We keep hearing the same thing from pond farmers: feeding by hand from the bank takes half the day, and the middle of the pond gets nothing. I want an uncrewed electric paddle-wheel boat that carries pellets round a sheltered freshwater pond and throws them at least 10 m astern. It should also spray medicine from its own 16 L supply. Load is 115 kg of sinking pellets, about 0.7 kg a litre, tipped in from sacks at the bank. They cake when damp, so it has to keep them moving, and the farmer wants to see how much is left. It also carries a bow camera, an all-round camera, an underwater camera and an oxygen/pH probe.

A working day is six hours at about 1 m/s, with feed going out roughly a fifth of the time. The farms already have 24 V chargers. It gets rained on and hosed down, so IP55. Some ponds are shallow: fully loaded, with the probe and underwater camera raised, it must float in 300 mm of water. It travels on a small trailer and through farm gates, so keep it within 2 m long, 1.65 m wide and 1.7 m high standing on the ground, and under 230 kg empty. Anyone beside it must be able to stop everything that turns with one push, without us losing the radio link.

We expect to sell 200 a year. It's a mid-priced working machine: not stripped to the bone, but no tooling bill that 200 a year can't carry. One mechanic with hand tools should be able to change a battery or a drive motor without taking the boat apart. Processes and suppliers are up to you.

# The design

**What the boat has to float**

I start with weight. An empty boat of about 200 kg, 115 kg of feed and 18 kg of medicine, a full tank, make 333 kg. The feed needs 115 / 0.7 = 164 L, and it sits high because it has to fall from the screw into the thrower. So the layout is about trim and stability before anything else.

The hull is 1794 mm long and 1140 mm wide, with a wheel on each side, 1495 mm over the blades. The bottom is full width, with a waterplane of about 1.14 × 1.5 = 1.7 m². Two flutes stiffen it and hold about 36 L of water, so the loaded draught is (333 + 36) / 1.7 = about 217 mm.

The hopper stands aft, in an open well between two sponsons, with the feed's centre about 350 mm behind the wheel axis. Batteries under the hopper would give short cables, but then everything heavy is aft. I put both batteries in a locker at the bow, centred 359 mm ahead of the axis and standing 60 mm above the keel. Their 54 kg gives 19 kg·m against the feed's 40 kg·m. That balances a part load, so the boat is bow-down when empty and stern-down when full.

I compare a welded aluminium hull with a rotomoulded polyethylene one. The skin is about 8 m². In 3 mm aluminium that is 65 kg and many metres of watertight weld; in 6 mm HDPE it is about 46 kg with no seam. One rotational mould suits 200 a year. It asks for 2 degrees of draft, generous radii (R16 on most edges) and an even wall. Grab bars and lifting eyes are moulded in. Screws go into 63 closed-end M6 rivet nuts, so no screw opens the hollow. Only the shafts, a breather and a drain pass through the skin.

**Turning the wheels through a soft hull**

Each wheel has its own motor, so the boat steers by wheel speed. Motors inside the sponsons would need hatches in the sealed hull. I stand them upright in the well instead, under one cover, and run a shaft through each sponson.

I allow 7 A for both wheels at 60 r/min. That is 168 W; at 70 % efficiency it gives about 9 N·m per wheel. Torque grows with the square of speed, so 120 r/min would take about 36 N·m. A 400 W, 25:1 right-angle gearmotor gives 26 N·m continuously and 52 N·m at its peak. It cruises easily but will not hold its rated speed with deep blades.

The wheel overhangs its outer bearing. Peak torque at the paddle's mid radius of 272 mm is 191 N; with 9 kg allowed for the wheel the resultant is 210 N, acting 89 mm outside the shaft's step. On 22 mm diameter that is 18 MPa in bending and 25 MPa in torsion, or 47 MPa combined, 141 if the keyway triples it. Stainless 304 yields at about 205 MPa. The two 6005 bearings stand 197 mm apart.

A moulded sponson wanders and creeps, so it must not set the alignment. A turned tube joins the two aluminium bearing housings. The inner bearing locates the shaft; the outer one can slide 3 mm either way. The coupling's gap then depends on turned parts only.

The wheels are a 4 mm aluminium disc with six bent 3 mm blades. With all 191 N on one blade, 76 mm from the disc, the 155 mm long root sees 191 × 76 / (155 × 3² / 6) = 62 MPa, against about 190 for 5052-H32; cruising, it is 11 MPa, against about 115 in fatigue. Flat laser-cut parts need no tooling, and a bent blade can be replaced alone.

**Keeping pellets moving, and weighing them**

The hopper is 2 and 3 mm aluminium, laser cut, folded, TIG welded and powder coated. Above its flare it measures 758 × 571 × 228 mm, which is 98 L once the sloping brow has cut off the front corner; with the tapered floor and shoulders it holds about 180 L. The floor slopes at 35 degrees into a trough. Four pitched paddles turn above it to break up caked feed.

The screw is 60 mm across with 51 mm pitch on a 20 mm shaft, which moves about 0.12 L a turn. At 60 r/min that is 7 L, or 5 kg, a minute when full. Emptying 115 kg in a fifth of six hours takes 1.6 kg a minute, so a third full is enough. A screen with 14 mm slots keeps hands and lumps out of the 22 mm channel.

Counting screw turns would be the cheap way to know what is left, but the screw's filling varies. The hopper therefore stands on four 100 kg load cells, each carrying about 36 kg. Check screws with 0.5 mm of play catch overloads. The feed drops through a loose collar, so the spreader takes no weight off the cells.

A blower could throw the feed, but it needs ducts that damp dust can block. I use a 220 mm vaned disc at 1800 r/min, with a rim speed of 20.7 m/s, tilted 8 degrees to throw upward astern. At 5 kg a minute the pellets take about 40 W, or 0.2 N·m, from a motor rated 0.6 N·m.

The dosing tank is a flat rotomoulded box under the hopper, filled from the stern. It holds about 18.5 L inside, because not all of that can be filled or drawn. Its strainer stands midway along the floor, so that little is left whichever way the boat trims. A pump at the stern feeds the sprinkler at the bow.

**Power, leads and the stop**

The day's mean current is 7 A for the wheels, 3.5 A for feeding and 1.5 A for controls: 12 A × 6 h = 72 Ah. Two 24 V, 45 Ah lead-acid batteries in parallel give 90 Ah.

An aluminium tray roofs the battery locker, carries the power boards and spreads the drivers' heat. A welded sheet bridge stands on it, with the bow camera and control board in its head and the all-round camera on top. The 604 mm antennas stand on the bridge's roof, beside the head, and end at 1531 mm; on the head's roof they would reach 1657 mm, right beside the all-round camera.

The leads from the drives, probes and stop buttons end in sealed plugs on the power box's back and run along the open well. The hopper bars the reach across the boat, so there is a stop button on each side, behind the wheel. The port one is wired through the starboard one's box, in series with it. Each has two channels: one opens the contactor's coil, the other removes every driver's enable without the processor. The radio stays powered.

**Putting it together and taking it apart**

The hull gets its nuts first, then tubes, shafts, bearings, gearmotors, tank, batteries and weighing frame. The finished hopper is lowered in, followed by drive cover, power tray and bridge; the wheels and the hopper's lid go on last. To change a drive motor, the mechanic removes the cover, the cradle that props the motor and the coupling housing's three screws, slides the motor 20 mm inboard and lifts it out. The batteries slide forward and come up through the bow hatch, once the latch bar and the battery strap are off.

**Check against the brief**

- Size: met as drawn, 1794 × 1495 × 1531 mm within 2000 × 1650 × 1700 mm. To be checked again with the wheel guards and the larger hull.
- Empty mass: met as drawn, about 200 kg. The wheel guards, the foam, the larger batteries and the larger hull must share the 30 kg left, to be weighed.
- 115 kg of feed: met, about 180 L for 164 L.
- 16 L of medicine: met by calculation. Of the 18.5 L inside, about 0.9 L stays full of air beyond the groove for the tank's strap, and the last 0.5 L cannot be drawn, or 1.1 L with the bow 5 degrees down. That leaves at least 18.5 - 0.9 - 1.1 = 16.5 L to spray; a tank 50 mm shorter would leave about 15 L. Spraying it empty must show that 16 L come out.
- Draught: met by calculation, about 217 mm level of the 300 mm allowed. I estimate 240 mm at the stern when full, to be tested.
- Six hours: to be tested. The current budget takes 72 of 90 Ah, but lead-acid gives less than its rated capacity at this rate: about 77 Ah new, and 62 Ah worn to 80 %. Worn batteries would miss it, so they must grow to about 106 Ah together. With everything at full power they last 1.5 h at best.
- 24 V charging: met for lead-acid chargers of up to about 12 A, 80 % of the fuse's rating, once their leads end in the plug that comes with each boat.
- One-push stop with the radio alive: met but for the thrower. A single button would be out of reach from the other side, so each side has one, and either cuts the power to everything that turns. The thrower then runs on unbraked from 1800 r/min; a relay must be added to short its motor.
- Battery change: missed, as one battery's 27 kg exceed the 25 kg that ISO 11228-1 sets for one person; each must become two 12 V blocks. Drive motor change: to be tested, because the drive cover is 119 mm deep and has only 120 mm between head and hopper on its way out. Welding strays by more, so the cover's front must move 10 mm aft, still clear of the motors.
- 1 m/s, 10 m throw, IP55, weighing and mixing of damp feed: to be tested. A screen ashore to show the feed left must still be added to the model.
- Cameras and probe: met, all four are drawn.
- Cost: not costed. The four moulds (hull, hatch, tank, legs) must be quoted.

Stability is the weakest point. I estimate that a 25 kg sack on the gunwale of a full boat heels it about 15 degrees and leaves almost no reserve, so nobody may lean on it when loaded. The unused 155 mm of width is the first place to gain some. The hull must take what the wheel guards and the moulding's tolerance leave of it, and a heel calculation and a trial must then show that a full boat bears a sack and a leaning farmer, or the hull must also grow longer, within the 2 m allowed. Trim swings by an estimated 7 degrees between empty and full. The hull has no foam, so a holed one floods; it needs enough to float a full boat. The wheels have no guards. Each needs a fixed one of bars round its rim and outer face, down to the empty boat's waterline, that keeps arms out, lets the paddles' water through and leaves the stop buttons in reach. On a full boat its lowest 80 mm or so stands in the paddles' stream, so the size and gap of its bars have to be found by a trial of the thrust that they cost. The thrower's open mouth, 26 mm from its vanes, needs a guard too. The bow hatch is held only on its middle line and may lose seal pressure at its aft edge as it creeps, so it needs a hook there.

The model below still has the narrow hull and bare wheels, and lacks the other changes named above. All must be made before its release.

design.py (build123d, millimetres) builds the pieces and their assembly, and ends with product, the parts list, where each made piece names the folder of its shop programs. Its other words: bodies: what moves as one, the first standing still; joins: how the copies of a body hold; joints: a tree, each at 0 in the pose drawn; loose: taken away before the rest moves; cables: drawn only; order: each copy with the way it comes from, and how far; show: about six seconds of the product at work; yearly: how many are made in a year; spec: the ratings, loads, sizes and flows of such a product; drives: what moves each axis; tools: tool points with their payload. Part 1 of 5:

FILE: design.py
"""Paddle-wheel feeding boat. x to port, y aft, z up; y = 0 on the wheel axis, z = 0 at the keel."""
import functools
import math

from build123d import *


UP, DOWN, AFT, FORE, PORT, STARBOARD = (0, 0, 1), (0, 0, -1), (0, 1, 0), (0, -1, 0), (1, 0, 0), (-1, 0, 0)
HANDS = (1, -1)  # port, starboard
SHEET, PLATE = 2, 3  # skins; brackets and blades

# Hull
KEEL, AXLE, DECK, HUMP = 0, 375, 475, 735
BOW, STERN, SIDE, WELL = -853, 941, 570, 352
HULL_WALL = 6
HULL_EDGE, HULL_COVE, LOCKER_COVE, POCKET_EDGE = 16, 14, 10, 13  # radii that let the powder fill the mould
DRAFT = math.tan(math.radians(2))  # on the faces that the hull shrinks onto
NOSE, KNUCKLE, BOW_BELLY, FOREFOOT, FOREDECK = (BOW, 412), (BOW, 267), (-665, 83), (-487, KEEL), -540  # the deck falls to the nose from there
BOW_RADIUS, BOW_SHOULDER = 288, -605
HUMP_FOOT, HUMP_BROW, FOREBODY = (-378, DECK), (-252, HUMP, 40), -150  # y, z, corner radius; where the forebody ends
HULL_PROFILE = [(335, HUMP, 40), (432, 565, 20), (432, DECK, 12), (870, DECK, 20), (STERN, 381, 20), (STERN, 270, 20), (822, KEEL, 150)]
GUNWALE_CHAMFER, WELL_CHAMFER, WELL_CHAMFER_START = 24, 32, 440
CHANNEL, WELL_FLOOR, WELL_FRONT = 450, 293, -64  # the foredeck runs on between the humps; from the well's front the floor lies low to the open stern
DECK_SWEEP = (400, 400)  # outboard of the legs the foredeck sweeps up to the gunwale: from where, and by what radius
WELL_PROFILE = [(BOW, CHANNEL, 0), (WELL_FRONT, CHANNEL, 14), (WELL_FRONT + DRAFT * (CHANNEL - WELL_FLOOR), WELL_FLOOR, 16),
                (845, WELL_FLOOR, 20), (882, 254, 20), (902, 105, 0), (1000, 105, 0), (1000, 805, 0), (BOW, 805, 0)]
PLUMB = (315, 535)  # the band of the well's walls that seats the bearing housings
WELL_SECTION = [(WELL - DRAFT * (PLUMB[0] - KEEL), KEEL), (WELL, PLUMB[0]), (WELL, PLUMB[1]), (WELL + DRAFT * (855 - PLUMB[1]), 855)]
PLINTH, PLINTH_X, PLINTH_END = 453, 214, -76
PLINTH_BEVEL = (-800, 42, 16)  # where it starts, its slope, and the radius of its brow
PLINTH_EDGE, PLINTH_COVE, PLINTH_LEAN = 10, 5, 5  # the least radii at which the wall stays even, and the draft of its flanks
LOCKER, LOCKER_Y, LOCKER_FLOOR, LOCKER_EDGE = (320, 590), -435, 60, 12  # for the batteries: from the hatch down to the keel, and aft under the bridge
LOCKER_RAMP = (-572, 38)  # where its floor starts to rise with the bow, and at what angle
GRAB_Y, GRAB_POCKET, GRAB_INNER, POCKET_FLOOR = (-505, 545), 156, 497, 399
GRAB_BAR, GRAB_X, GRAB_Z, BAR_BLEND = 38, 544, 447, 6
EYE_X, EYE_WIDTH, EYE_FRONT, EYE_BAR, EYE_BAR_AT = 458, 75, 832, 32, (868, 451)
KEEL_GROOVE = (70, -80, 660, 36)  # width, fore and aft end, depth
FLUTE_X, FLUTE_ROOF, FLUTE_Y = (200, 480), 95, (-430, -300, 160, 450)  # two flutes stiffen the bottom, and the 36 L of water in them ballast the boat
BENCH_X, BENCH_Y = 250, (100, 540)  # two benches carry the hopper's frame, and keep the water out of the well's low side at a heel
SCUPPER, SCUPPER_EDGE, SCUPPER_AT = 40, 18, (280, 20)  # two cones drain the well's fore end and vent the flutes; the rest runs off astern
HULL_DRAIN, HULL_VENT, BOSS = (0, 615), (-150, 505), (22, 36, 7)  # spin-welded bosses: hole, flange, height. The drain is sunk in the keel's groove
INSERT, INSERT_BULB, INSERT_THREAD = (9, 12, 22), (16, 2), 12  # M6, as set: hole, head, length; the bulb behind the wall
RIVET_NUT, RIVET_SLEEVE = {6: (9, 11, 18), 8: (11, 13, 20)}, 6  # hole, head, length; the part that grips and bulges has no thread

# Paddle wheels
DISC_D, DISC_T, DISC_X = 704, 4, 591
BLADES, BLADE_ROOT, BLADE_TIP, PADDLE_START = 6, 24, 350, 195
BLADE_WIDTH, NECK_WIDTH, BLADE_FLANGE, BLADE_CORNER, BLADE_SWEEP = 152.5, 48, 16, 25, 78
BLADE_SCREWS, SCREW_OFFSET = (76, 163, 250, 337), 8.5  # the innermost stands just outside the ring's tab, for a straight driver
RING_OD, RING_ID, RING_SCREW, RING_TAB = 148, 104, 64, (52, 70)
HUB_D, HUB_FLANGE, HUB_FLANGE_T, HUB_LENGTH, HUB_PCD, CAP_T = 44, 120, 9, 51, 100, 10

# Paddle drives
SEAT, JOURNAL, SHAFT_BODY = 22, 25, 30
KEY, KEY_LENGTH, KEY_SUNK, KEY_ROOM = 6, 25, 3.5, 2.8  # DIN 6885
BEARING_OD, BEARING_W, SEAL_W = 47, 12, 7  # 6005; seal 25 x 47 x 7
CLIP_AT, CLIP_T, CLIP_GROOVE, CLIP_SLOT = 11, 1.75, 49.5, 1.85  # DIN 472
SHAFT_CLIP_T, SHAFT_CLIP_GROOVE, SHAFT_CLIP_SLOT = 1.2, 23.9, 1.3  # DIN 471
FLOAT = 3  # end play that takes up what a moulding or a weldment strays
HOUSING_FLANGE, HOUSING_T, HOUSING_PCD, SPIGOT, SPIGOT_END, HOUSING_END, HOUSING_THROAT = 112, 6, 92, 61.6, 30, 56, 42
TUNNEL, STERN_TUBE, STERN_TUBE_WALL, TUBE_BORE = 62, 60, 3, 55
SNOUT, SNOUT_LENGTH, SNOUT_BORE, SNOUT_SCREWS = 64, 18, 48, (-30, 0, 30)  # carries the coupling housing
HOUSING_FOAM, HOUSING_GASKET = 3, 2  # free, and squeezed until the flange meets the inserts, which stand proud by as much
FLANGE_RELIEF, GASKET_FLATS = 2.5, 100  # a chamfer on the flange and flats on the gasket clear the cove at the well's front
OUTER_FACE, INNER_FACE = SIDE + HOUSING_GASKET + HOUSING_T, WELL - HOUSING_GASKET - HOUSING_T
HUB_X = DISC_X - HUB_FLANGE_T
SHAFT_START, SHAFT_STEP, SHAFT_END = 262, 300, HUB_X + HUB_LENGTH - 1
SHOULDERS = (INNER_FACE + CLIP_AT + CLIP_T + BEARING_W, OUTER_FACE - CLIP_AT - CLIP_T - BEARING_W)
KEYS_X = (SHAFT_START + 16, HUB_X + 25)
COUPLING_D, COUPLING_HUB, COUPLING_GAP, COUPLING_JAW, SPIDER_T = 55, 30, 19, 16, 18
GEARBOX, GEARBOX_X, GEARBOX_BOLTS, GEARBOX_PILOT = (96, 90), 188, 65, 60
BELL_FLANGE, BELL_BARREL, BELL_INBOARD, BELL_MOUTH = 108, 72, 10, (68, 9)  # the coupling housing; from where, and how far under the axis, it is cut open
BELL_LENGTH = INNER_FACE - GEARBOX_X
CRADLE_T, CRADLE_WIDTH, CRADLE_TOP, CRADLE_HOLE, CRADLE_TOE, CRADLE_BOLTS, CRADLE_PLAY = 5, 92, 360, 11, 50, (132, 64), 4
CRADLE_X = GEARBOX_X - GEARBOX[1] - CRADLE_T
COVER_FRONT, COVER_BACK, COVER_TOP, COVER_FOOT, COVER_TONGUE, COVER_SCREWS = -70, 47, 675, (459, 505), (28, 413), (14, 45)

# Hopper: the inside of its skin
HOPPER_FRONT, HOPPER_BACK, HOPPER_X, WAIST_X, CROWN_X = 61, 632, 379, 329, 328
FOOT, WAIST, BAND, SHOULDER, SEAM, CROWN = 510, 764, 865, 1093, 1132, 1148
BROW_RUN, BROW_DROP, BACK_RAKE, FOOT_RADIUS, FOOT_RETURN = 100, 70, 0.35, 25, 280
HOPPER_OPENING, LID_SEAL = (520, 404), (14, 17)
SCREEN, SCREEN_SLOT, SCREEN_PITCH, SCREEN_COUNT = (612, 430, 4), (14, 88), (22, 98), (22, 4)
MAGNET, MAGNET_GRID, STRIKE = (25, 7), (576, 340), (27, 3)
HANDLE_Y, HANDLE_WIDTH, HANDLE_BOLTS, HANDLE_THREAD = 408, 30, 105, 12
HANDLE_OUTLINE = [(92, 0), (118, 0), (118, 22), (78, 57), (-78, 57), (-118, 22), (-118, 0), (-92, 0)]
HANDLE_GRIP = [(-92, 22), (-68, 45), (68, 45), (92, 22)]
BULKHEAD, POCKET_ROOF = 150, 825  # dry pocket for the feed motors
RAIL, RAIL_WALL, RAIL_LENGTH, RAIL_Y, RAIL_BOLTS = 30, 4, 496, (167, 524), 196
CELL, CELL_X, CELL_BOLTS = (30, 130, 25), 225, 15
FRAME, FRAME_WALL, FRAME_X, FRAME_Y = 40, 3, 310, (130, 480)  # its bearers lie close to the well's walls
FRAME_FOOT, FOOT_AT, FOOT_BOLTS, FOOT_BOLTS_INBOARD = (110, 64, 5), (300, (185, 425)), 80, 22
SILL, SILL_HOLE, SILL_PLAY = (424, 50, 6, 30), 11, 4  # an angle: length, seat, wall, flange. The aft one's flange stands clear of its rail
CHECK_X, CHECK_GAP, CHECK_HOLES = 178, 0.5, (10, 15)  # a check screw beside each cell: its gap over and under the rail's wall, holes for shank and head
RAIL_TOP = FOOT - SILL[2]
FRAME_TOP = RAIL_TOP - RAIL - CELL[2]
BENCH = FRAME_TOP - FRAME - FRAME_FOOT[2]

# Feeder
FEED_Z, FEED_TUBE, TUBE_WALL, FEED_TUBE_Y, DROP_Y, DROP_D = 567, 70, 3, (500, 742), 689, 62
DROP_FOOT, STUB_TOP, COLLAR_D, COLLAR_FLANGE = 507, 495, 69, 84
END_CAP_D, END_CAP_T, END_CAP_SPIGOT, END_CAP_PINS = 76, 8, 16, 50
AUGER_D, AUGER_PITCH, AUGER_TURNS, AUGER_START = 60, 51, 5, 185
FEED_SHAFT, FEED_SHAFT_Y, FEED_JOURNAL, FEED_MOTOR_SHAFT, FEED_MOTOR_PCD, FEED_MOTOR_BOSS = 20, (156, 738), 15, 12, 44, 32
MIXER_Z, MIXER_SHAFT, MIXER_SHAFT_Y, MIXER_JOURNAL, MIXER_MOTOR_SHAFT = 715, 22, (163, 551), 16, 14
MIXER_RADIUS, MIXER_ARMS, MIXER_ARM, MIXER_BLADE, MIXER_PITCH = 92, (225, 310, 395, 480), 36, (58, 44), 60
GEARMOTOR_SHAFT, FEED_PIN_Y, MIXER_PIN_Y, DRIVE_SLOT, SOCKET_PLAY = 32, 169, 172, 6, 0.5
MIXER_BOSS, MIXER_BOSS_Y, MIXER_SEAT, MIXER_MOTOR_BOLTS, MIXER_MOTOR_PILOT = 40, 541, 18, 44, 26

# Spreader: z = 0 under the floor of its housing
SPREADER_AT, SPREADER_TILT = (0, 745, 401), 8
SCROLL_R, SCROLL_HEIGHT, MOUTH_Y, MOUTH_X = 131, 74, 135, 186
PEDESTAL_X, PEDESTAL_Y, PEDESTAL_FOOT, PEDESTAL_BOLTS, PEDESTAL_HOLE = 123, (-104, 78), 42, (153, (672, 740)), 28
THROWER_D, THROWER_Z, VANES, VANE_HEIGHT, VANE_ROOT = 220, 10, 8, 32, 35
THROWER_HUB, THROWER_HUB_LENGTH, THROWER_SHAFT, THROWER_PCD, THROWER_PILOT = 26, 26, 10, 96, 24

# Bridge: the inside of its skin
BRIDGE_X, BRIDGE_TOP, BRIDGE_BEVEL, BRIDGE_RAKE, SHOULDER_RADIUS = 289, 925, (224, 868), 0.49, 24
BRIDGE_FRONT, BRIDGE_BACK, BRIDGE_CHIN = -363, -180, 692
BRIDGE_LEDGE = [(-255, 772), (-178, 721), (-215, 608.7)]
BOX_FRONT, BOX_BACK, BOX_TOP = -306, -126, 606
BOX_FLANGE, BOX_SILL = 42, 19  # its foot turns outward at the back, and inward at the front
BOX_HEM, BOX_NOTCH = 2, 219  # the front wall runs down to just over the deck, and steps over the plinth behind the hatch
BRIDGE_UNDERSIDE, BRIDGE_CHEEK = (-462, 658), [(-430, 603), (-365, 603), (BOX_FRONT, 578)]
TRAY_T, TRAY_FOAM, TRAY_GASKET, TRAY_BEAD = 4, 6, 4, 14  # inserts under the tray and standoffs on it stop the foam at a third of squeeze
TRAY_TOP = PLINTH + TRAY_GASKET + TRAY_T
TRAY_NOSE, TRAY_OPENING, TRAY_OPENING_Y = (208, -779), (292, 332), -554  # it reaches forward under the hatch, as the locker's roof
TRAY_BOLTS, LOCKER_BEAD = [*[(190, y) for y in (-106, -335, -480, -625)], (130, -768)], 11
BRIDGE_BOLTS, ACCESS_HOLE = [(48, -293), (150, -95), (215, -95)], 12  # the fore pair lies inside, and is driven through the open head by holes in its floor
BOX_FOOT = TRAY_TOP + TRAY_GASKET + PLATE
HATCH_T, HATCH_FOAM, HATCH_GAP, HATCH_BEAD, HATCH_EAR, HATCH_SHOULDER = 4, 6, 4, 8, 20, 8  # head lid and service panel
PANEL, PANEL_Z, PANEL_SCREWS, PANEL_OPENING = (364, 164), 777, (314, 114), (280, 84)
DOOR, DOOR_Z, DOOR_BEAD, DOOR_OPENING, DOOR_SCREWS_X = (340, 128), 539, (314, 104), (290, 80), (52, 157)  # in the power box's back
DOOR_HOOK, DOOR_CATCH = (240, 18, 14), 5  # width, seat, tongue; how far it hangs behind the opening's edge
LEG_T, LEG_WALL, LEG_EDGE = 50, 4, 6
LEG_OUTLINE = [(-300, CHANNEL, 8), (-220, 798, 8), (-431, 798, 8), (-461, 734, 8), (-428, 723, 7), (-428, 708, 7),
               (-454, 693, 8), (-632, 505, 20), (-602, CHANNEL, 8)]
LEG_WINDOW = [(-528, 501, 6), (-348, 501, 6), (-348, 585, 6), (-451, 585, 6)]
LEG_BOLTS = [(-425, 640), (-320, 640), (-372, 617)]  # under the chin
LAMP_AT, LAMP, ANTENNA_AT, ANTENNA_LENGTH = (-319, 835), (76, 36), (190, -264), 604
ANTENNA_D, ANTENNA_FOOT, ANTENNA_CAP = 21, 87, 20
NECK_RADIUS = 22

# Head: the inside of its skin
HEAD_TOP, HEAD_EAVE, HEAD_BELT, HEAD_NOSE, HEAD_FLOOR = 1051, 1035, 969, 934, 897
HEAD_TOP_X, HEAD_X, HEAD_FLOOR_X = 123, 140, 119
HEAD_FRONT, HEAD_BACK, HEAD_FLOOR_Y, NOSE_RAKE = -573, -63, (-576, -92), 0.385
HEAD_LID, HEAD_LID_Y, HEAD_LID_SCREWS, HEAD_OPENING = (196, 362), -357, (158, 316), (130, 286)
BEZEL, BEZEL_Z, BEZEL_FACE, CAMERA_BARREL = (72, 52), 961, -623, 20
BUTTON_AT, PLUGS_X, PLUGS_Y = (-131, 929), (100, 41), -158
MAST = [(123, HEAD_TOP + SHEET + PLATE, -165, -68), (104, HEAD_TOP + SHEET + PLATE, -165, -68), (63, 1184, -83, -26),
        (100, 1227, -97, -26), (90, 1257, -135, -42)]  # outer face of the dome bracket: x, z, y from, y to
MAST_NOSE, MAST_SCREWS, DOME_Y, DOME_PCD = (76, -186), (116, (-151, -91)), -121, 80

# Bow hatch
BOW_HATCH, BOW_HATCH_Y, BOW_HATCH_WALL, LATCH_X, LATCH, LATCH_STEM = (426, 416, 18), -575, 3, 119, (100, 9), 20
LATCH_BAR, LATCH_BAR_TAB, LATCH_BAR_SCREWS = (280, 60, 26), (340, 30), 316  # a channel across the locker's mouth, and its ends
BOW_GASKET, BOW_GASKET_Y, BOW_GASKET_CORNER = (358, 374), -566, 25  # the middle of its bead
BOW_GASKET_SECTION = (9, 8)  # width and free height

# Dosing gear and probes; the tank lies under the hopper
TANK_X, TANK_Y, TANK_TOP, TANK_WALL, TANK_EDGE = 235, (140, 540), 403, 4, 10
SPOUT_X, SPOUT_WIDTH, SPOUT_Y, SPOUT_Z = -114, 82, (450, 624), (317, 421)
FILLER_Y, FILLER, FILLER_CAP, TANK_OUTLET = 583, 50, 66, (176, 316)
TANK_STRAP_X, TANK_STRAP, TANK_GROOVE = 100, 30, 22
STRAINER_Y, STRAINER, STRAINER_FEET, STRAINER_AXIS = 340, (30, 15), 3, 9  # midway along the tank's floor, ahead of the outlet
SPRINKLER_AT, SPRINKLER_TURN, PUMP_AT, PUMP_BOLTS = (-280, -750), -52, (255, 635), (70, 50)
PROBE_AT, PROBE_D, PROBE_WELL, PROBE_PCD = (243, 776), 28, 40, 84
SONDE_AT, SONDE_D, SONDE_WELL, SONDE_PCD = (-250, 776), 72, 86, 128
SOCKET_FLANGE, SOCKET_HEIGHT, SOCKET_WALL, SOCKET_SCREW = 8, 36, 8, 24
PROBE_LENGTH, SONDE_LENGTH, SONDE_BAND = 540, 470, (12, 0.8)
PROBES_HOUSED = KEEL + 5  # both are drawn up into their wells, as when the boat stands ashore; afloat, their pinch screws let them down 145 and 95 under the keel

# Electrics
BATTERY, BATTERY_STEP, POLES, TERMINAL_FUSE = (270, 160, 222), (50, 45), (110, (-24, 46)), (24, 24)
BATTERY_Y, BATTERY_VENT_AT = -359, (110, -351)  # their middle sets the trim: the boat floats level with three quarters of its feed
BATTERY_STRAP, STRAP_FOOT, STRAP_BOLT, STRAP_BOLTS, STOP_LIP, PAD_GAP = 100, 29, 18, 60, 25, 6
BOARD_T, STANDOFF = 1.6, 10
DRIVER_BOARD, DRIVER_AT = (104, 80), (215, -244)
FEED_BOARD, FEED_BOARD_AT = (236, 100), (0, -234)
CONTROL_BOARD, CONTROL_AT = (110, 150), (0, -405)
BOARD_MARGIN = 4.5
DRIVER_PLUGS = {"supply": (0, 32), "motor": (0, -32), "control": (-44, -16), "encoder": (44, -18)}
FEED_PLUGS = {"supply": (0, 42), "control": (-82, 42), "mixer": (86, -42), "screw": (30, -42), "pump": (-30, -42), "lamps": (-60, -42), "thrower": (-90, -42)}
CONTROL_PLUGS = {"supply": (28, 68), "radio": (-12, 68), "receiver": (-18, -68), "bow camera": (18, -68),
                 "port driver": (48, 52), "feed board": (48, 21), "probe": (48, -7), "button": (48, -24), "stop": (48, -39), "contactor": (48, -56),
                 "starboard driver": (-48, 52), "sonde": (-48, 20), "weighing": (-48, -4), "dome camera": (-48, -24), "service socket": (-48, -46)}
FUSE_X, SWITCHGEAR_X, SWITCHGEAR_Y, SWITCHGEAR_BOLTS = 176, 98, -158, 66
FEED_THROUGHS_X, FEED_THROUGHS_Y = (42, 14, -14, -42), -172  # four battery leads
SMALL_FUSE_AT, FEED_FUSE_AT, SMALL_FUSE_BOLTS, THERMAL_PAD, BATTERY_PAD = (140, -252), (160, -190), 50, (70, 24, 7), (90, 50, 9)
BREATHER_AT, TRUNK_HOLE = (-195, 580), 56
SOCKETS_X, SOCKETS_Z, SWITCH_AT = (224, 262), (488, 523, 557, 590), (250, 570)
BOX_LEADS = {1: ["port motor", "port encoder", "screw", "mixer", "thrower", "pump", "weighing", "probe"], -1: ["starboard motor", "starboard encoder", "stop", "sonde"]}  # row by row
JUNCTION_BOLTS, RADIO_BOLTS, RADIO_Z, RECEIVER_Y = 120, 150, 827, -520
JUNCTION_Y, TRUNK_Y, DOME_LEAD = 96, -290, (-78, -110)
STOP_AT, STOP_BOX, STOP_BOLTS = (420, 620), (68, 68, 53), 84  # on each hump's aft face: in sight and reach from the quarter, behind the wheel


def at(x, y, z, way=UP, across=None):
    """A place whose z points along way."""
    return Location(Plane((x, y, z), x_dir=across, z_dir=way))


def grid(width, length):
    return [Pos(i * width / 2, j * length / 2) for i in HANDS for j in HANDS]


def circle_of(count, diameter, start=0):
    return [Rot(Z=start + 360 * k / count) * Pos(diameter / 2, 0) for k in range(count)]


def each(frames, places):
    return [frame * place for frame in frames for place in places]


def placed(piece, places):
    return [place * piece for place in places]


def lifted(places, z, flip=False):
    """The same places moved along their own z, and turned over if they face the other way."""
    return [place * Pos(Z=z) * Rot(X=180 * flip) for place in places]


def back_y(z):
    """The hopper's back wall, which leans aft up to the band."""
    return HOPPER_BACK - BACK_RAKE * max(BAND - z, 0)


def front_y(z):
    return BRIDGE_FRONT - BRIDGE_RAKE * (BRIDGE_TOP - z)


def rear_y(z):
    return BRIDGE_BACK - BRIDGE_RAKE * (BRIDGE_TOP - z)


def nose_y(z):
    return HEAD_FRONT - NOSE_RAKE * (HEAD_TOP - z)


def cheek_x(z):
    """The head's lower flank."""
    return HEAD_FLOOR_X + (HEAD_X - HEAD_FLOOR_X) * (z - HEAD_FLOOR) / (HEAD_BELT - HEAD_FLOOR)


# Frames, and the places that holes, inserts and screws share: z points out of the work
AXES = [at(0, 0, AXLE, (hand, 0, 0), FORE) for hand in HANDS]
WHEELS = lifted(AXES, DISC_X + DISC_T)
SPOKES = [Rot(Z=360 * k / BLADES) for k in range(BLADES)]
HOUSINGS = [place for axis in AXES for place in (*lifted([axis], OUTER_FACE), *lifted([axis], INNER_FACE, True))]
GEARMOTORS = lifted(AXES, GEARBOX_X)
BELLS = [GEARMOTORS[0] * Rot(Z=180), GEARMOTORS[1]]  # y upward on both
SPREADER = Pos(SPREADER_AT) * Rot(X=SPREADER_TILT)
FEED_AXIS, MIXER_AXIS = at(0, 0, FEED_Z, AFT, UP), at(0, 0, MIXER_Z, AFT, UP)
PANEL_PLACE = at(0, front_y(PANEL_Z), PANEL_Z, (0, -1, BRIDGE_RAKE), PORT) * Pos(Z=SHEET)
RADIO_PLACE = at(0, rear_y(RADIO_Z), RADIO_Z, (0, -1, BRIDGE_RAKE), PORT)
HEAD_LID_PLACE = at(0, HEAD_LID_Y, HEAD_TOP + SHEET)
NOSE_PLACE = at(0, nose_y(BEZEL_Z), BEZEL_Z, (0, -1, NOSE_RAKE), PORT)
BUTTON_PLACE = at(cheek_x(BUTTON_AT[1]), *BUTTON_AT, (HEAD_BELT - HEAD_FLOOR, 0, HEAD_FLOOR_X - HEAD_X), AFT) * Pos(Z=SHEET)
DECK_RADIUS = ((FOREDECK - BOW) ** 2 + (CHANNEL - NOSE[1]) ** 2) / (2 * (CHANNEL - NOSE[1]))
SPRINKLER_PLACE = Pos(SPRINKLER_AT[0], FOREDECK, CHANNEL - DECK_RADIUS) * Rot(X=math.degrees(math.asin((FOREDECK - SPRINKLER_AT[1]) / DECK_RADIUS))) * Pos(Z=DECK_RADIUS)
PUMP_PLACE, JUNCTION_PLACE, BOW_HATCH_PLACE = at(*PUMP_AT, WELL_FLOOR), at(0, JUNCTION_Y, WELL_FLOOR), at(0, BOW_HATCH_Y, TRAY_TOP + HATCH_GAP)
BATTERY_STRAP_PLACE, TANK_STRAP_PLACE = at(0, BATTERY_Y, LOCKER_FLOOR, UP, FORE), at(TANK_STRAP_X, sum(TANK_Y) / 2, WELL_FLOOR, UP, FORE)
BATTERY_STRAP_X, TANK_STRAP_REACH = BATTERY[1] + 1.5, (TANK_Y[1] - TANK_Y[0]) / 2 + 0.2
DOOR_PLACE = at(0, BOX_BACK + SHEET, DOOR_Z, AFT, STARBOARD)
HUMP_PROFILE = [corner[:2] for corner in HULL_PROFILE[:2]]
HUMP_BACK = (Vector(0, *HUMP_PROFILE[0]) - Vector(0, *HUMP_PROFILE[1])).normalized()
STOP_PLACES = [at(hand * STOP_AT[0], HUMP_PROFILE[1][0] + (STOP_AT[1] - HUMP_PROFILE[1][1]) * HUMP_BACK.Y / HUMP_BACK.Z, STOP_AT[1], (0, HUMP_BACK.Z, -HUMP_BACK.Y), HUMP_BACK * -hand)
               for hand in HANDS]  # y points inboard
DOME_PLACE = at(0, DOME_Y, MAST[-1][1])
SCUPPERS_AT = [(hand * SCUPPER_AT[0], SCUPPER_AT[1]) for hand in HANDS]
PROBE_WELLS = [(PROBE_AT, PROBE_WELL), (SONDE_AT, SONDE_WELL)]
FEET = [at(hand * FOOT_AT[0], y, BENCH, UP, (0, hand, 0)) for hand in HANDS for y in FOOT_AT[1]]  # y points inboard
CELLS = [Pos(hand * CELL_X, y, FRAME_TOP) * Rot(Z=turn) for hand in HANDS for y, turn in zip(RAIL_Y, (0, 180))]
CELL_SPAN = CELL[1] - RAIL  # from the rail's bolts to the frame's
TIE_Y = (RAIL_Y[0] + CELL_SPAN, RAIL_Y[1] - CELL_SPAN)
OUTWARD = list(zip(RAIL_Y, (-1, 1)))  # each rail, and the way that it faces
DRIVERS = [at(hand * DRIVER_AT[0], DRIVER_AT[1], TRAY_TOP - TRAY_T + STANDOFF) for hand in HANDS]
FEED_BOARD_PLACE = at(*FEED_BOARD_AT, TRAY_TOP - TRAY_T + STANDOFF)
CONTROL_PLACE = at(*CONTROL_AT, HEAD_FLOOR - SHEET + STANDOFF)
SWITCHGEAR = [at(x, SWITCHGEAR_Y, TRAY_TOP) for x in (FUSE_X, -FUSE_X, SWITCHGEAR_X, -SWITCHGEAR_X)]
SMALL_FUSES = [*[at(hand * SMALL_FUSE_AT[0], SMALL_FUSE_AT[1], TRAY_TOP, UP, AFT) for hand in HANDS],
               *[at(hand * FEED_FUSE_AT[0], FEED_FUSE_AT[1], TRAY_TOP) for hand in HANDS]]  # precharge, controls, feed board, charging


def board_holes(size):
    return grid(size[0] - 2 * BOARD_MARGIN, size[1] - 2 * BOARD_MARGIN)


def pair(span):
    return [Pos(hand * span / 2, 0) for hand in HANDS]


DRIVER_HOLES = board_holes(DRIVER_BOARD)
FEED_HOLES = [*board_holes(FEED_BOARD), *[Pos(x, way * (FEED_BOARD[1] / 2 - BOARD_MARGIN)) for x, way in ((-45, -1), (10, -1), (66, -1), (-20, 1), (50, 1))]]
CONTROL_HOLES = [*board_holes(CONTROL_BOARD), *pair(74)]
HOUSING_HOLES = circle_of(4, HOUSING_PCD, 45)
HOUSING_FIXINGS = lifted(each(HOUSINGS, HOUSING_HOLES), -HOUSING_T)
CRADLE_FIXINGS = each([at(0, 0, WELL_FLOOR)], grid(*CRADLE_BOLTS))
FOOT_HOLES = each([Pos(Y=FOOT_BOLTS_INBOARD)], pair(FOOT_BOLTS))
FRAME_FIXINGS = each(FEET, FOOT_HOLES)
PEDESTAL_FIXINGS = [at(hand * PEDESTAL_BOLTS[0], y, WELL_FLOOR) for hand in HANDS for y in PEDESTAL_BOLTS[1]]
TRAY_FIXINGS = [at(hand * x, y, TRAY_TOP - TRAY_T) for x, y in TRAY_BOLTS for hand in HANDS]
BRIDGE_FIXINGS = [at(hand * x, y, TRAY_TOP - TRAY_T) for x, y in BRIDGE_BOLTS for hand in HANDS]
HEAD_ACCESS = [at(hand * BRIDGE_BOLTS[0][0], BRIDGE_BOLTS[0][1], HEAD_FLOOR - SHEET, DOWN) for hand in HANDS]
PUMP_FIXINGS = each([PUMP_PLACE], grid(*PUMP_BOLTS))
JUNCTION_FIXINGS = each([JUNCTION_PLACE], pair(JUNCTION_BOLTS))
SOCKET_FIXINGS = [*each([at(*PROBE_AT, WELL_FLOOR)], pair(PROBE_PCD)), *each([at(*SONDE_AT, WELL_FLOOR)], pair(SONDE_PCD))]
STRAP_HOLES = [Pos(BATTERY_STRAP_X + STRAP_BOLT, hand * STRAP_BOLTS / 2) for hand in HANDS]
BATTERY_STOP_PLACE = BATTERY_STRAP_PLACE * Rot(Z=180)
STRAP_FIXINGS = [*each([BATTERY_STRAP_PLACE, BATTERY_STOP_PLACE], STRAP_HOLES), *each([TANK_STRAP_PLACE], pair(2 * (TANK_STRAP_REACH + STRAP_BOLT)))]
STOP_FIXINGS = each(STOP_PLACES, pair(STOP_BOLTS))
FLUSH_FIXINGS = [*CRADLE_FIXINGS, *FRAME_FIXINGS, *PEDESTAL_FIXINGS, *PUMP_FIXINGS, *JUNCTION_FIXINGS, *SOCKET_FIXINGS, *STRAP_FIXINGS, *STOP_FIXINGS, SPRINKLER_PLACE]
INSERTS = {kind: (proud, lifted(places, -proud)) for kind, proud, places in  # how far the head stands proud, to stop a gasket's squeeze, and the places on the skin
           (("Hull", 0, FLUSH_FIXINGS), ("Housing", HOUSING_GASKET, HOUSING_FIXINGS), ("Tray", TRAY_GASKET, TRAY_FIXINGS))}
PROUD_FIXINGS = [place for proud, places in INSERTS.values() if proud for place in places]
HULL_BOSSES = [at(WELL, *HULL_VENT, STARBOARD), at(*HULL_DRAIN, KEEL + KEEL_GROOVE[3], DOWN)]  # for the breather and the drain plug
LEG_FIXINGS = {hand: [at(hand * (BRIDGE_X + SHEET), y, z, (-hand, 0, 0)) for y, z in LEG_BOLTS] for hand in HANDS}
GEARBOX_HOLES = grid(GEARBOX_BOLTS, GEARBOX_BOLTS)
PROP_FIXINGS = [at(hand * CRADLE_X, way * GEARBOX_BOLTS / 2, AXLE - GEARBOX_BOLTS / 2, (-hand, 0, 0)) for hand in HANDS for way in HANDS]
COVER_HOLES = [Pos(hand * COVER_SCREWS[0], COVER_SCREWS[1], BELL_INBOARD) for hand in HANDS]
COVER_FIXINGS = each(BELLS, COVER_HOLES)
HOPPER_FIXINGS = [at(hand * RAIL_BOLTS, y + way * RAIL / 2, RAIL_TOP - RAIL / 2, (0, way, 0)) for y, way in OUTWARD for hand in HANDS]
CHECKS = [Pos(hand * CHECK_X, y, FRAME_TOP) for y in RAIL_Y for hand in HANDS]
FEED_MOTOR_FIXINGS = each([FEED_AXIS * Pos(Z=BULKHEAD)], circle_of(4, FEED_MOTOR_PCD, 45))
MIXER_MOTOR_FIXINGS = each([MIXER_AXIS * Pos(Z=BULKHEAD)], grid(MIXER_MOTOR_BOLTS, MIXER_MOTOR_BOLTS))
MIXER_ACCESS = lifted(MIXER_MOTOR_FIXINGS, HOPPER_FRONT - SHEET - BULKHEAD, True)
END_CAP_FIXINGS = [FEED_AXIS * Pos(Z=FEED_TUBE_Y[1] - 9) * place * Rot(Y=90) for place in circle_of(3, FEED_TUBE, 60)]
THROWER_HOLES = circle_of(4, THROWER_PCD, 45)
MAST_FIXINGS = [at(hand * MAST_SCREWS[0], y, HEAD_TOP) for hand in HANDS for y in MAST_SCREWS[1]]
DOME_FIXINGS = each([DOME_PLACE], circle_of(3, DOME_PCD, 90))
BEZEL_FIXINGS = each([NOSE_PLACE * Pos(Y=13)], pair(50))
RADIO_FIXINGS = each([RADIO_PLACE], pair(RADIO_BOLTS))
TRAY_STANDOFFS = lifted([*each(DRIVERS, DRIVER_HOLES), *each([FEED_BOARD_PLACE], FEED_HOLES)], -STANDOFF)
HEAD_STANDOFFS = lifted(each([CONTROL_PLACE], CONTROL_HOLES), -STANDOFF)
SWITCHGEAR_FIXINGS = [*each(SWITCHGEAR, pair(SWITCHGEAR_BOLTS)), *each(SMALL_FUSES, pair(SMALL_FUSE_BOLTS))]
FEED_THROUGHS = [at(x, FEED_THROUGHS_Y, TRAY_TOP - TRAY_T, DOWN) for x in FEED_THROUGHS_X]
BATTERY_VENTS = [at(-hand * BATTERY_VENT_AT[0], BATTERY_VENT_AT[1], TRAY_TOP) for hand in HANDS]
LATCH_BAR_FIXINGS = each([BOW_HATCH_PLACE], pair(LATCH_BAR_SCREWS))
LATCH_NUTS = lifted(each([BOW_HATCH_PLACE], pair(2 * LATCH_X)), -HATCH_GAP, True)
BOX_SOCKETS = {name: at(hand * SOCKETS_X[k % 2], BOX_BACK + SHEET, SOCKETS_Z[k // 2], AFT) for hand, names in BOX_LEADS.items() for k, name in enumerate(names)}
MOTOR_SOCKETS, LEAD_SOCKETS = ([place for name, place in BOX_SOCKETS.items() if ("motor" in name) == heavy] for heavy in (True, False))
BREATHER = at(BREATHER_AT[0], BOX_BACK + SHEET, BREATHER_AT[1], AFT)
ISOLATOR_PLACE = at(-SWITCH_AT[0], BOX_BACK + SHEET, SWITCH_AT[1], AFT, PORT)
DOOR_HOLES = [Pos(hand * x, DOOR_BEAD[1] / 2) for hand in HANDS for x in DOOR_SCREWS_X]
LAMPS = [at(hand * (BRIDGE_X + SHEET), *LAMP_AT, (hand, 0, 0), AFT) for hand in HANDS]
ANTENNAS = [at(hand * ANTENNA_AT[0], ANTENNA_AT[1], BRIDGE_TOP + SHEET) for hand in HANDS]
PLUGS = [at(x, PLUGS_Y, HEAD_FLOOR - SHEET, DOWN) for x in PLUGS_X]
DOME_GLAND, TRUNK_GROMMET = at(*DOME_LEAD, HEAD_TOP + SHEET), at(0, TRUNK_Y, HEAD_FLOOR)
PEDESTAL_GROMMET = SPREADER * at(0, PEDESTAL_Y[0] - SHEET, -60, FORE)
AUGER_LENGTH = AUGER_PITCH * AUGER_TURNS
AUGERS = [FEED_AXIS * Pos(Z=AUGER_START + k * AUGER_LENGTH) for k in range(2)]


# ---------------------------------------------------------------- features that many pieces share

BASE, TOP = (Align.CENTER, Align.CENTER, Align.MIN), (Align.CENTER, Align.CENTER, Align.MAX)
CLEARANCE = {3: 3.4, 4: 4.5, 5: 5.5, 6: 6.6, 8: 9}
CORNER_GAP, COUNTERSINK = 0.25, {4: 9, 6: 13.5}  # at a flange's corner; for ISO 10642
CLINCH_HOLE = {3: 4.2, 4: 5.4, 5: 6.4, 6: 8.75}


def outline(corners, inset=0):
    """A polygon of (u, v) or (u, v, corner radius), drawn inset inside those corners."""
    with BuildSketch(mode=Mode.PRIVATE) as sketch:
        points = [corner[:2] for corner in corners]
        turning = sum(a[0] * b[1] - a[1] * b[0] for a, b in zip(points, points[1:] + points[:1]))
        Polygon(*(points if turning > 0 else points[::-1]), align=None)
        for u, v, *radius in corners:
            if any(radius):
                fillet(sketch.vertices().sort_by_distance((u, v, 0))[0], radius[0])
        if inset:
            offset(amount=-inset)
    return sketch.sketch


def holes(places, diameter, depth=None):
    """Holes in the part being built: to a depth below each place, or through a sheet that lies at it."""
    with Locations(*places):
        Cylinder(diameter / 2, depth or 14, align=TOP if depth else Align.CENTER, mode=Mode.SUBTRACT)


def countersinks(places, diameter):
    with Locations(*places):
        Cone(0, diameter / 2, diameter / 2, align=TOP, mode=Mode.SUBTRACT)


def rivet_holes(places, size=6):
    hole, head, _ = RIVET_NUT[size]
    holes(places, hole)
    countersinks(places, head)


def hexagon(flats, height, z=0, mode=Mode.ADD):
    with BuildPart(mode=Mode.PRIVATE) as prism:
        with BuildSketch(Plane.XY.offset(z)):
            RegularPolygon(flats / 2, 6, major_radius=False)
        extrude(amount=height)
    add(prism.part, mode=mode)


def turned(profile):
    """A solid of revolution about z from its half section (diameter, z)."""
    with BuildPart(mode=Mode.PRIVATE) as part:
        with BuildSketch(Plane.XZ):
            add(outline([(d / 2, *rest) for d, *rest in profile]))
        revolve(axis=Axis.Z)
    return part.part


def ring(bore, outside, height):
    return turned([(bore, 0), (outside, 0), (outside, height), (bore, height)])


def rounded_block(centre, size, radius, grow=0):
    with BuildPart(mode=Mode.PRIVATE) as block:
        with Locations(centre):
            Box(*(side + 2 * grow for side in size))
        fillet(block.edges(), radius + grow)
    return block.part


def creases(part):
    """The edges at which two faces meet at an angle."""
    sides = {}
    for face in part.faces():
        for edge in face.edges():
            sides.setdefault(edge, []).append(face.normal_at(edge @ 0.5))
    return [edge for edge, normals in sides.items() if len(normals) == 2 and normals[0].get_angle(normals[1]) > 5]


def across(points):
    """An outline that is symmetric about the centre plane, from its port half."""
    return [*points, *[(-x, *rest) for x, *rest in reversed(points)]]


def strip(stations):
    """The facets of a strip through stations (half width, y, z), symmetric about the centre plane."""
    return [across([a, b]) for a, b in zip(stations, stations[1:])]


def handed(facet, hand):
    return [(hand * x, *rest) for x, *rest in facet]


def in_plane(plane, point):
    return tuple(plane.to_local_coords(point))[:2]


def folded(facets, thickness, outward, radii=None, raked=False):
    """Bent sheet. Facets are polygons of (x, y, z) or (x, y, z, corner radius) on one face of the sheet, and the metal
    lies on the side of the first that outward names. Each later facet shares an edge with an earlier one: that is
    its bend, with an inside radius of one thickness unless radii gives another for the facet's number.
    A bend ends square, or if raked follows the edges of its two facets."""
    corners = [[Vector(point[:3]) for point in facet] for facet in facets]
    sides = [list(zip(points, points[1:] + points[:1])) for points in corners]
    winding = [sum((a.cross(b) for a, b in edges), Vector()).normalized() for edges in sides]
    normals, bends = [winding[0] * math.copysign(1, winding[0].dot(Vector(outward)))], []
    for child in range(1, len(facets)):
        parent, a, b, same = next((k, a, b, a == c) for k in range(child) for a, b in sides[k] for c, d in sides[child] if (a, b) in ((c, d), (d, c)))
        normals.append(winding[child] * (winding[parent].dot(normals[parent]) * (-1 if same else 1)))
        along = (b - a).normalized()
        into = {parent: winding[parent].cross(along), child: winding[child].cross(along) * (1 if same else -1)}
        radius = (radii or {}).get(child, thickness)
        arm = radius + thickness if into[child].dot(normals[parent]) > 0 else -radius
        angle = normals[parent].get_angle(normals[child])
        bends.append((parent, child, a, b, along, into, arm, angle, abs(arm) * math.tan(math.radians(angle / 2))))
    flats = []
    for k, facet in enumerate(facets):
        plane = Plane(corners[k][0], z_dir=normals[k])
        with BuildSketch(plane, mode=Mode.PRIVATE) as flat:
            add(outline([(*in_plane(plane, p), *point[3:]) for p, point in zip(corners[k], facet)]))
            for a, b in sides[k]:  # room for each bend, and a gap where two flanges close a corner
                setback = next((bend[-1] for bend in bends if (a, b) in (bend[2:4], bend[3:1:-1])), CORNER_GAP)
                if sum((a, b) in edges or (b, a) in edges for edges in sides) == 2:
                    along = (b - a).normalized() * 4 * setback
                    inward = winding[k].cross(along).normalized()
                    add(outline([in_plane(plane, p) for p in (a - along - inward, b + along - inward, b + along + inward * setback, a - along + inward * setback)]), mode=Mode.SUBTRACT)
            for corner in corners[k]:  # a round relief where two bends meet
                setbacks = [bend[-1] for bend in bends if corner in bend[2:4]]
                if len(setbacks) > 1:
                    with Locations(in_plane(plane, corner)):
                        Circle(1.5 * max(setbacks) + thickness / 2, mode=Mode.SUBTRACT)
        flats.append(flat.sketch.face())
    with BuildPart(mode=Mode.PRIVATE) as sheet:
        for flat, normal in zip(flats, normals):
            extrude(flat, amount=thickness, dir=normal)
        for parent, child, a, _, along, into, arm, angle, setback in bends:
            spans = [[(Vector(v) - a).dot(along) for v in flats[k].vertices() if abs((Vector(v) - a).dot(into[k]) - setback) < 1e-4] for k in into]
            reach = (min(map(min, spans)) - thickness, max(map(max, spans)) + thickness) if raked else (max(map(min, spans)), min(map(max, spans)))
            start, end = (a + into[parent] * setback + along * s for s in reach)
            metal = normals[parent] * thickness
            bend = revolve(Face(Wire.make_polygon([start, end, end + metal, start + metal])), Axis(start + normals[parent] * arm, normals[parent].cross(normals[child])), angle,
                           mode=Mode.PRIVATE)
            for pick, inward in ((min, along), (max, -along)) if raked else ():
                near, far = (a + into[k] * setback + along * pick(span) for k, span in zip(into, spans))
                square = (far - near).cross(normals[parent] + normals[child])
                bend = bend.split(Plane(near, z_dir=square * square.dot(inward)))
            add(bend)
    return sheet.part


def flat_frame(size, opening, thickness, radius, screw_holes=(), hole=0):
    """A gasket, or with no opening a cover."""
    with BuildPart() as frame:
        with BuildSketch():
            RectangleRounded(*size, radius)
            if opening:
                RectangleRounded(*opening, radius, mode=Mode.SUBTRACT)
        extrude(amount=thickness)
        if screw_holes:
            holes(screw_holes, hole)
    return frame.part


def square_tube(size, wall, length):
    with BuildPart(mode=Mode.PRIVATE) as tube:
        with BuildSketch():
            RectangleRounded(size, size, wall + 1)
            RectangleRounded(size - 2 * wall, size - 2 * wall, 1, mode=Mode.SUBTRACT)
        extrude(amount=length)
    return tube.part


def bore_for_key(length):
    """Cuts the DIN 6885 keyway along +x in a hub that stands on z = 0."""
    Box(SEAT / 2 + KEY_ROOM, KEY, length, align=(Align.MIN, Align.CENTER, Align.MIN), mode=Mode.SUBTRACT)


# ---------------------------------------------------------------- hull and dosing tank

def locker_core(grow):
    """A core of the deck's mould. Its floor is level under the batteries, and rises forward with the bow."""
    y, angle = LOCKER_RAMP
    with BuildPart(mode=Mode.PRIVATE) as pocket:
        with BuildSketch(Plane((0, LOCKER_Y, PLINTH + 30))):
            RectangleRounded(*(side + 2 * (grow + 30 * DRAFT) for side in LOCKER), 28 + grow)
        extrude(amount=PLINTH + 30 - LOCKER_FLOOR + grow, dir=DOWN, taper=math.degrees(math.atan(DRAFT)))
        split(bisect_by=Plane(Pos(0, y, LOCKER_FLOOR) * Rot(X=-angle)).offset(-grow))
        fillet(pocket.edges().group_by(Axis.Z)[0].sort_by(Axis.Y)[0], 40 + grow)
        fillet([e for e in creases(pocket.part) if e.center().Z < PLINTH], LOCKER_COVE + grow)
    return pocket.part


def flute_core(hand, grow):
    """A core of the keel's mould, with a ramp at each end. It is drawn on as far under the keel as it rises over it."""
    (inner, outer), (fore, head, tail, aft), foot = FLUTE_X, FLUTE_Y, -FLUTE_ROOF
    lean = DRAFT * AXLE
    with BuildPart(mode=Mode.PRIVATE) as core:
        with BuildSketch(Plane.YZ):
            add(outline([(2 * fore - head, foot), (head, FLUTE_ROOF, 100), (tail, FLUTE_ROOF, 100), (2 * aft - tail, foot)], -grow))
        extrude(amount=SIDE, both=True)
        with BuildSketch(Plane.XZ):
            add(outline(handed([(inner - lean, -AXLE), (outer + lean, -AXLE), (outer - lean, AXLE), (inner + lean, AXLE)], hand), -grow))
        extrude(amount=2000, both=True, mode=Mode.INTERSECT)
        split(bisect_by=Plane.XY.offset(foot + 10))
        fillet([e for e in creases(core.part) if e.center().Z > KEEL - 10], HULL_EDGE + grow)
    return core.part


def bench(hand, inset):
    with BuildPart(mode=Mode.PRIVATE) as block:
        with BuildSketch(Plane.XY.offset(BENCH - inset)):
            add(outline(handed([(x, y, 30) for x, y in ((BENCH_X, BENCH_Y[0]), (SIDE, BENCH_Y[0]), (SIDE, BENCH_Y[1]), (BENCH_X, BENCH_Y[1]))], hand), inset))
        extrude(amount=BENCH - KEEL, dir=DOWN, taper=-math.degrees(math.atan(DRAFT)))
        fillet(block.edges().group_by(Axis.Z)[-1], HULL_EDGE - inset)
    return block.part


def through_cone(x, y, diameter, level):
    """A tapered pin of the mould that passes right through the hull. It has its diameter at its tip, which lies at a level."""
    return Pos(x, y) * turned([(0, KEEL - 20), *[(diameter + 2 * DRAFT * abs(z - level), z) for z in (KEEL - 20, WELL_FLOOR + 20)], (0, WELL_FLOOR + 20)])


def well_walls(inset):
    """The room between the sponsons, from end to end."""
    with BuildPart(mode=Mode.PRIVATE) as room:
        with BuildSketch(Plane.XZ):
            add(outline(across([(x + inset, z) for x, z in WELL_SECTION])))
        extrude(amount=2000, both=True)
    return room.part

def afterbody(inset):
    """Both sponsons, and the well between them."""
    with BuildPart(mode=Mode.PRIVATE) as well:
        with BuildSketch(Plane.YZ):
            add(outline(WELL_PROFILE, -inset))
        extrude(amount=SIDE, both=True)
        add(well_walls(inset), mode=Mode.INTERSECT)
        add([bench(hand, inset) for hand in HANDS], mode=Mode.SUBTRACT)
        fillet([e for e in creases(well.part) if abs(e.center().X) > BENCH_X - 10 and BOW + 20 < e.center().Y < STERN - 46 and e.center().Z < HUMP], HULL_COVE + inset)
        flare = WELL_CHAMFER + 20 + inset * math.sqrt(2)
        with BuildSketch(Plane((0, WELL_CHAMFER_START - inset * math.sqrt(2), DECK + 20))):  # aft of the humps, its edges are chamfered
            RectangleRounded(2 * (WELL + flare), 900, flare + WELL_CHAMFER + 20, align=(Align.CENTER, Align.MIN))
        extrude(amount=flare + 10, dir=DOWN, taper=45)
    with BuildPart(mode=Mode.PRIVATE) as body:
        with BuildSketch(Plane.YZ):
            add(outline([(BOW, HUMP), *HULL_PROFILE, (BOW, KEEL)], inset))
        extrude(amount=SIDE + 20, both=True)
        split(bisect_by=Plane((0, FOREBODY, 0), z_dir=AFT))
        add(well.part, mode=Mode.SUBTRACT)
        fillet([e for e in body.edges(Select.NEW) if e.center().Y > FOREBODY + 1], HULL_EDGE - inset)
    return body.part


def foredeck_room(inset):
    """All that lies above the foredeck: one section, which runs level from the humps and falls to the nose in an arc."""
    x, radius = DECK_SWEEP
    with BuildPart(mode=Mode.PRIVATE) as room:
        with BuildSketch(Plane.XZ.offset(-FOREDECK)) as section:
            add(outline(across([(x, CHANNEL, radius), (2 * SIDE - x, 2 * DECK - CHANNEL), (2 * SIDE - x, HUMP)]), -inset))
        extrude(section.sketch, amount=-FOREDECK, dir=AFT)
        revolve(section.sketch, Axis((0, FOREDECK, CHANNEL - DECK_RADIUS), PORT), 20)
    return room.part


def forebody(inset):
    """The bow under its deck, and the fore ends of the humps."""
    (y, z), (brow, *_) = HUMP_FOOT, HUMP_BROW
    with BuildPart(mode=Mode.PRIVATE) as humps:
        with BuildSketch(Plane.YZ):
            add(outline([(y - (brow - y) * (z - AXLE) / (HUMP - z), AXLE), HUMP_BROW, (0, HUMP), (0, AXLE)], inset))
        extrude(amount=SIDE + 20, both=True)
        add(well_walls(inset), mode=Mode.SUBTRACT)
        fillet([e for e in humps.edges(Select.NEW) if e.center().Y < -10 and e.center().Z > AXLE + 10], HULL_EDGE - inset)
    with BuildPart(mode=Mode.PRIVATE) as body:
        with BuildSketch(Plane.YZ) as side:
            with BuildLine():
                Polyline(KNUCKLE, (BOW, DECK + 30), (20, DECK + 30), (20, KEEL), FOREFOOT)
                ThreePointArc(FOREFOOT, BOW_BELLY, KNUCKLE)
            make_face()
            for corner, radius in ((FOREFOOT, 200), (KNUCKLE, 30)):
                fillet(side.vertices().sort_by_distance((*corner, 0))[0], radius)
            if inset:
                offset(amount=-inset)
        extrude(amount=SIDE + 20, both=True)
        add(foredeck_room(inset), mode=Mode.SUBTRACT)
        add(humps.part)
        split(bisect_by=Plane((0, FOREBODY, 0), z_dir=FORE))
        fillet([e for e in creases(body.part) if abs(e.center().X) < SIDE and FOREDECK < e.center().Y < FOREBODY - 1], HULL_COVE + inset)
    return body.part


def plinth(inset):
    """Carries the bow hatch level over the falling deck; its front is bevelled down to the nose."""
    y, slope, radius = PLINTH_BEVEL
    with BuildPart(mode=Mode.PRIVATE) as block:
        with BuildSketch(Plane.YZ):
            add(outline([(y - (PLINTH - AXLE) / math.tan(math.radians(slope)), AXLE), (y, PLINTH, radius), (PLINTH_END, PLINTH, 20), (PLINTH_END, AXLE)], inset))
        extrude(amount=SIDE, both=True)
        with BuildSketch(Plane.XZ):
            add(outline(across([(PLINTH_X + (PLINTH - z) * math.tan(math.radians(PLINTH_LEAN)), z) for z in (WELL_FLOOR, DECK)]), inset))
        extrude(amount=2000, both=True, mode=Mode.INTERSECT)
        fillet([e for e in block.edges() if abs(e.center().X) > 1 and e.center().Z > AXLE + HULL_WALL + 1], PLINTH_EDGE - inset)
        split(bisect_by=Plane((0, BOW + HULL_WALL + 1, 0), z_dir=AFT))
    return block.part


@functools.cache
def hull_form(inset):
    """What the hull displaces, with its sealed locker; or the same drawn in by a wall."""
    edge = HULL_EDGE - inset
    with BuildPart() as hull:
        add([forebody(inset), afterbody(inset)])
        with BuildSketch():  # the sides, and the bow's corners in plan
            with Locations((0, BOW_SHOULDER - BOW_RADIUS + inset)):
                RectangleRounded(2 * (SIDE - inset), 2400, BOW_RADIUS - inset, align=(Align.CENTER, Align.MIN))
        extrude(amount=HUMP + 10, mode=Mode.INTERSECT)
        fillet(creases(hull.part), edge)
        leg = GUNWALE_CHAMFER + inset * math.sqrt(2) + 1
        for y, run in zip(GRAB_Y, (450, -450)):  # the gunwale's chamfer runs from each grab pocket to the hull's end
            with BuildSketch(Plane.XZ.offset(-y)):
                Polygon((SIDE + 1, DECK - leg), (SIDE + 1, DECK + 1), (SIDE - leg, DECK + 1), align=None)
                mirror(about=Plane.YZ)
            extrude(amount=run, mode=Mode.SUBTRACT)
        fillet([e for e in creases(hull.part) if min(abs(e.center().Y - y) for y in GRAB_Y) > 1], edge)
        add(plinth(inset))
        fillet(hull.edges(Select.NEW), PLINTH_COVE + inset)
        width, fore, aft, depth = KEEL_GROOVE
        add([rounded_block((0, (fore + aft) / 2, KEEL), (width, aft - fore, 2 * depth), HULL_EDGE, inset), *[flute_core(hand, inset) for hand in HANDS]], mode=Mode.SUBTRACT)
        fillet(hull.edges(Select.NEW), edge)
        add([through_cone(x, y, SCUPPER + 2 * inset, KEEL - 20) for x, y in SCUPPERS_AT], mode=Mode.SUBTRACT)
        fillet(hull.edges(Select.NEW), SCUPPER_EDGE - inset)
        add([*[rounded_block((hand * (GRAB_INNER + 60), y, POCKET_FLOOR + 70), (120, GRAB_POCKET, 140), POCKET_EDGE, inset) for hand in HANDS for y in GRAB_Y],
             *[rounded_block((hand * EYE_X, EYE_FRONT + 80, POCKET_FLOOR + 71), (EYE_WIDTH, 160, 140), POCKET_EDGE, inset) for hand in HANDS],
             *[through_cone(*spot, d + 2 * inset, WELL_FLOOR + 20) for spot, d in PROBE_WELLS]], mode=Mode.SUBTRACT)
        fillet(hull.edges(Select.NEW), POCKET_EDGE - inset)
        add([*[Solid.make_cylinder(GRAB_BAR / 2 - inset, 200, Plane((hand * GRAB_X, y - 100, GRAB_Z), z_dir=AFT)) for hand in HANDS for y in GRAB_Y],
             *[Solid.make_cylinder(EYE_BAR / 2 - inset, 120, Plane((hand * EYE_X - 60, *EYE_BAR_AT), z_dir=PORT)) for hand in HANDS]])
        fillet(hull.edges(Select.NEW), BAR_BLEND + inset)
    return hull.part


@functools.cache
def hull_skin(inset):
    """The moulding's outside, or with the wall as inset the room in it."""
    with BuildPart() as hull:
        add(hull_form(inset))
        add(locker_core(inset), mode=Mode.SUBTRACT)
        fillet(hull.edges(Select.NEW), LOCKER_EDGE - inset)
    return hull.part


def shaft_tunnel():
    return Solid.make_cylinder(TUNNEL / 2, 2 * SIDE + 2, Plane((-SIDE - 1, 0, AXLE), z_dir=PORT))


def make_boat_hull():
    """One closed skin. Every screw goes into a sealed, blind rivet nut; only the shafts, the breather and the drain pass through."""
    with BuildPart() as hull:
        add(hull_skin(0))
        add([hull_skin(HULL_WALL), shaft_tunnel()], mode=Mode.SUBTRACT)
        holes([*FLUSH_FIXINGS, *PROUD_FIXINGS], INSERT[0], 2 * HULL_WALL)
        countersinks(FLUSH_FIXINGS, INSERT[1])
        holes(HULL_BOSSES, BOSS[0], 2 * HULL_WALL)
    return hull.part


def bow_hatch_form(inset):
    length, width, height = (side - 2 * inset for side in BOW_HATCH)
    with BuildPart() as hatch:
        with BuildSketch(Plane.XY.offset(inset)):
            RectangleRounded(length, width, 32 - inset)
        extrude(amount=height)
        fillet(hatch.edges().group_by(Axis.Z)[-1], 11 - inset)
        fillet(hatch.edges().group_by(Axis.Z)[0], 6 - inset)
        holes(lifted(pair(2 * LATCH_X), BOW_HATCH[2] + 1), LATCH_STEM + 6 + 2 * inset, BOW_HATCH[2] + 2)
        fillet(hatch.edges(Select.NEW), 6 - inset)
    return hatch.part


def make_bow_hatch():
    """Shuts the battery locker. Its latches draw it onto a gasket on the power tray."""
    with BuildPart() as hatch:
        add(bow_hatch_form(0))
        add(bow_hatch_form(BOW_HATCH_WALL), mode=Mode.SUBTRACT)
    return hatch.part


def make_latch_bar():
    """Takes the hatch's two latches, and stops its gasket at half its height. It is unscrewed to let a battery out."""
    (x, y), (tip, neck) = ((length / 2, width / 2) for length, width, *_ in (LATCH_BAR, LATCH_BAR_TAB))
    top = across([(x, -y, 0), (x, -neck, 0), (tip, -neck, 0, 4), (tip, neck, 0, 4), (x, neck, 0), (x, y, 0)])
    flanges = [across([(x, way * y, 0), (x, way * y, -LATCH_BAR[2], 4)]) for way in HANDS]
    with BuildPart() as bar:
        add(folded([top, *flanges], HATCH_GAP, DOWN, {1: 6, 2: 6}))
        holes(pair(2 * LATCH_X), CLINCH_HOLE[6])
        holes(pair(LATCH_BAR_SCREWS), CLEARANCE[4])
        countersinks(pair(LATCH_BAR_SCREWS), COUNTERSINK[4])
    return bar.part


def strap(x, height, width, tip=None):
    """A hat section that stands on z = 0, with x and height inside it. With a tip it has one leg, and its top ends there."""
    def rung(x, z, *radius):
        return [(x, -width / 2, z, *radius), (x, width / 2, z, *radius)]

    leg, foot = [*rung(x, height), *rung(x, 0)[::-1]], [*rung(x, 0), *rung(x + STRAP_FOOT, 0, 4)[::-1]]
    if tip:
        return folded([[*rung(x, height), *rung(tip, height, 4)[::-1]], leg, foot], PLATE, UP)
    return folded([across(rung(x, height)), *[handed(facet, hand) for hand in HANDS for facet in (leg, foot)]], PLATE, UP)


BATTERY_STRAP_HEIGHT = BATTERY[2] + PAD_GAP


def make_battery_strap():
    """Holds both batteries down and aft. Its screws lie under the hatch; with it off, they slide forward and lift out there."""
    with BuildPart() as part:
        add(strap(BATTERY_STRAP_X, BATTERY_STRAP_HEIGHT, BATTERY_STRAP, 5 - BATTERY_STRAP_X))
        holes(STRAP_HOLES, CLEARANCE[6])
    return part.part


def make_battery_stop():
    """Stays in the locker. The batteries butt on it, and the strap's tip tucks under its lip."""
    with BuildPart() as part:
        add(strap(BATTERY_STRAP_X, BATTERY_STRAP_HEIGHT + PLATE, BATTERY_STRAP, BATTERY_STRAP_X - STOP_LIP))
        holes(STRAP_HOLES, CLEARANCE[6])
    return part.part


def make_tank_strap():
    """Lies in the tank's groove."""
    with BuildPart() as part:
        add(strap(TANK_STRAP_REACH, TANK_TOP - TANK_GROOVE - WELL_FLOOR, TANK_STRAP))
        holes(pair(2 * (TANK_STRAP_REACH + STRAP_BOLT)), CLEARANCE[6])
    return part.part


TANK_OUTLET_PLACE, FILLER_PLACE = at(TANK_OUTLET[0], TANK_Y[1], TANK_OUTLET[1], AFT), at(SPOUT_X, FILLER_Y, SPOUT_Z[1])
STRAINER_PLACE = Pos(TANK_OUTLET[0], STRAINER_Y, WELL_FLOOR + TANK_WALL + 0.15)  # the moulded wall comes out a little full
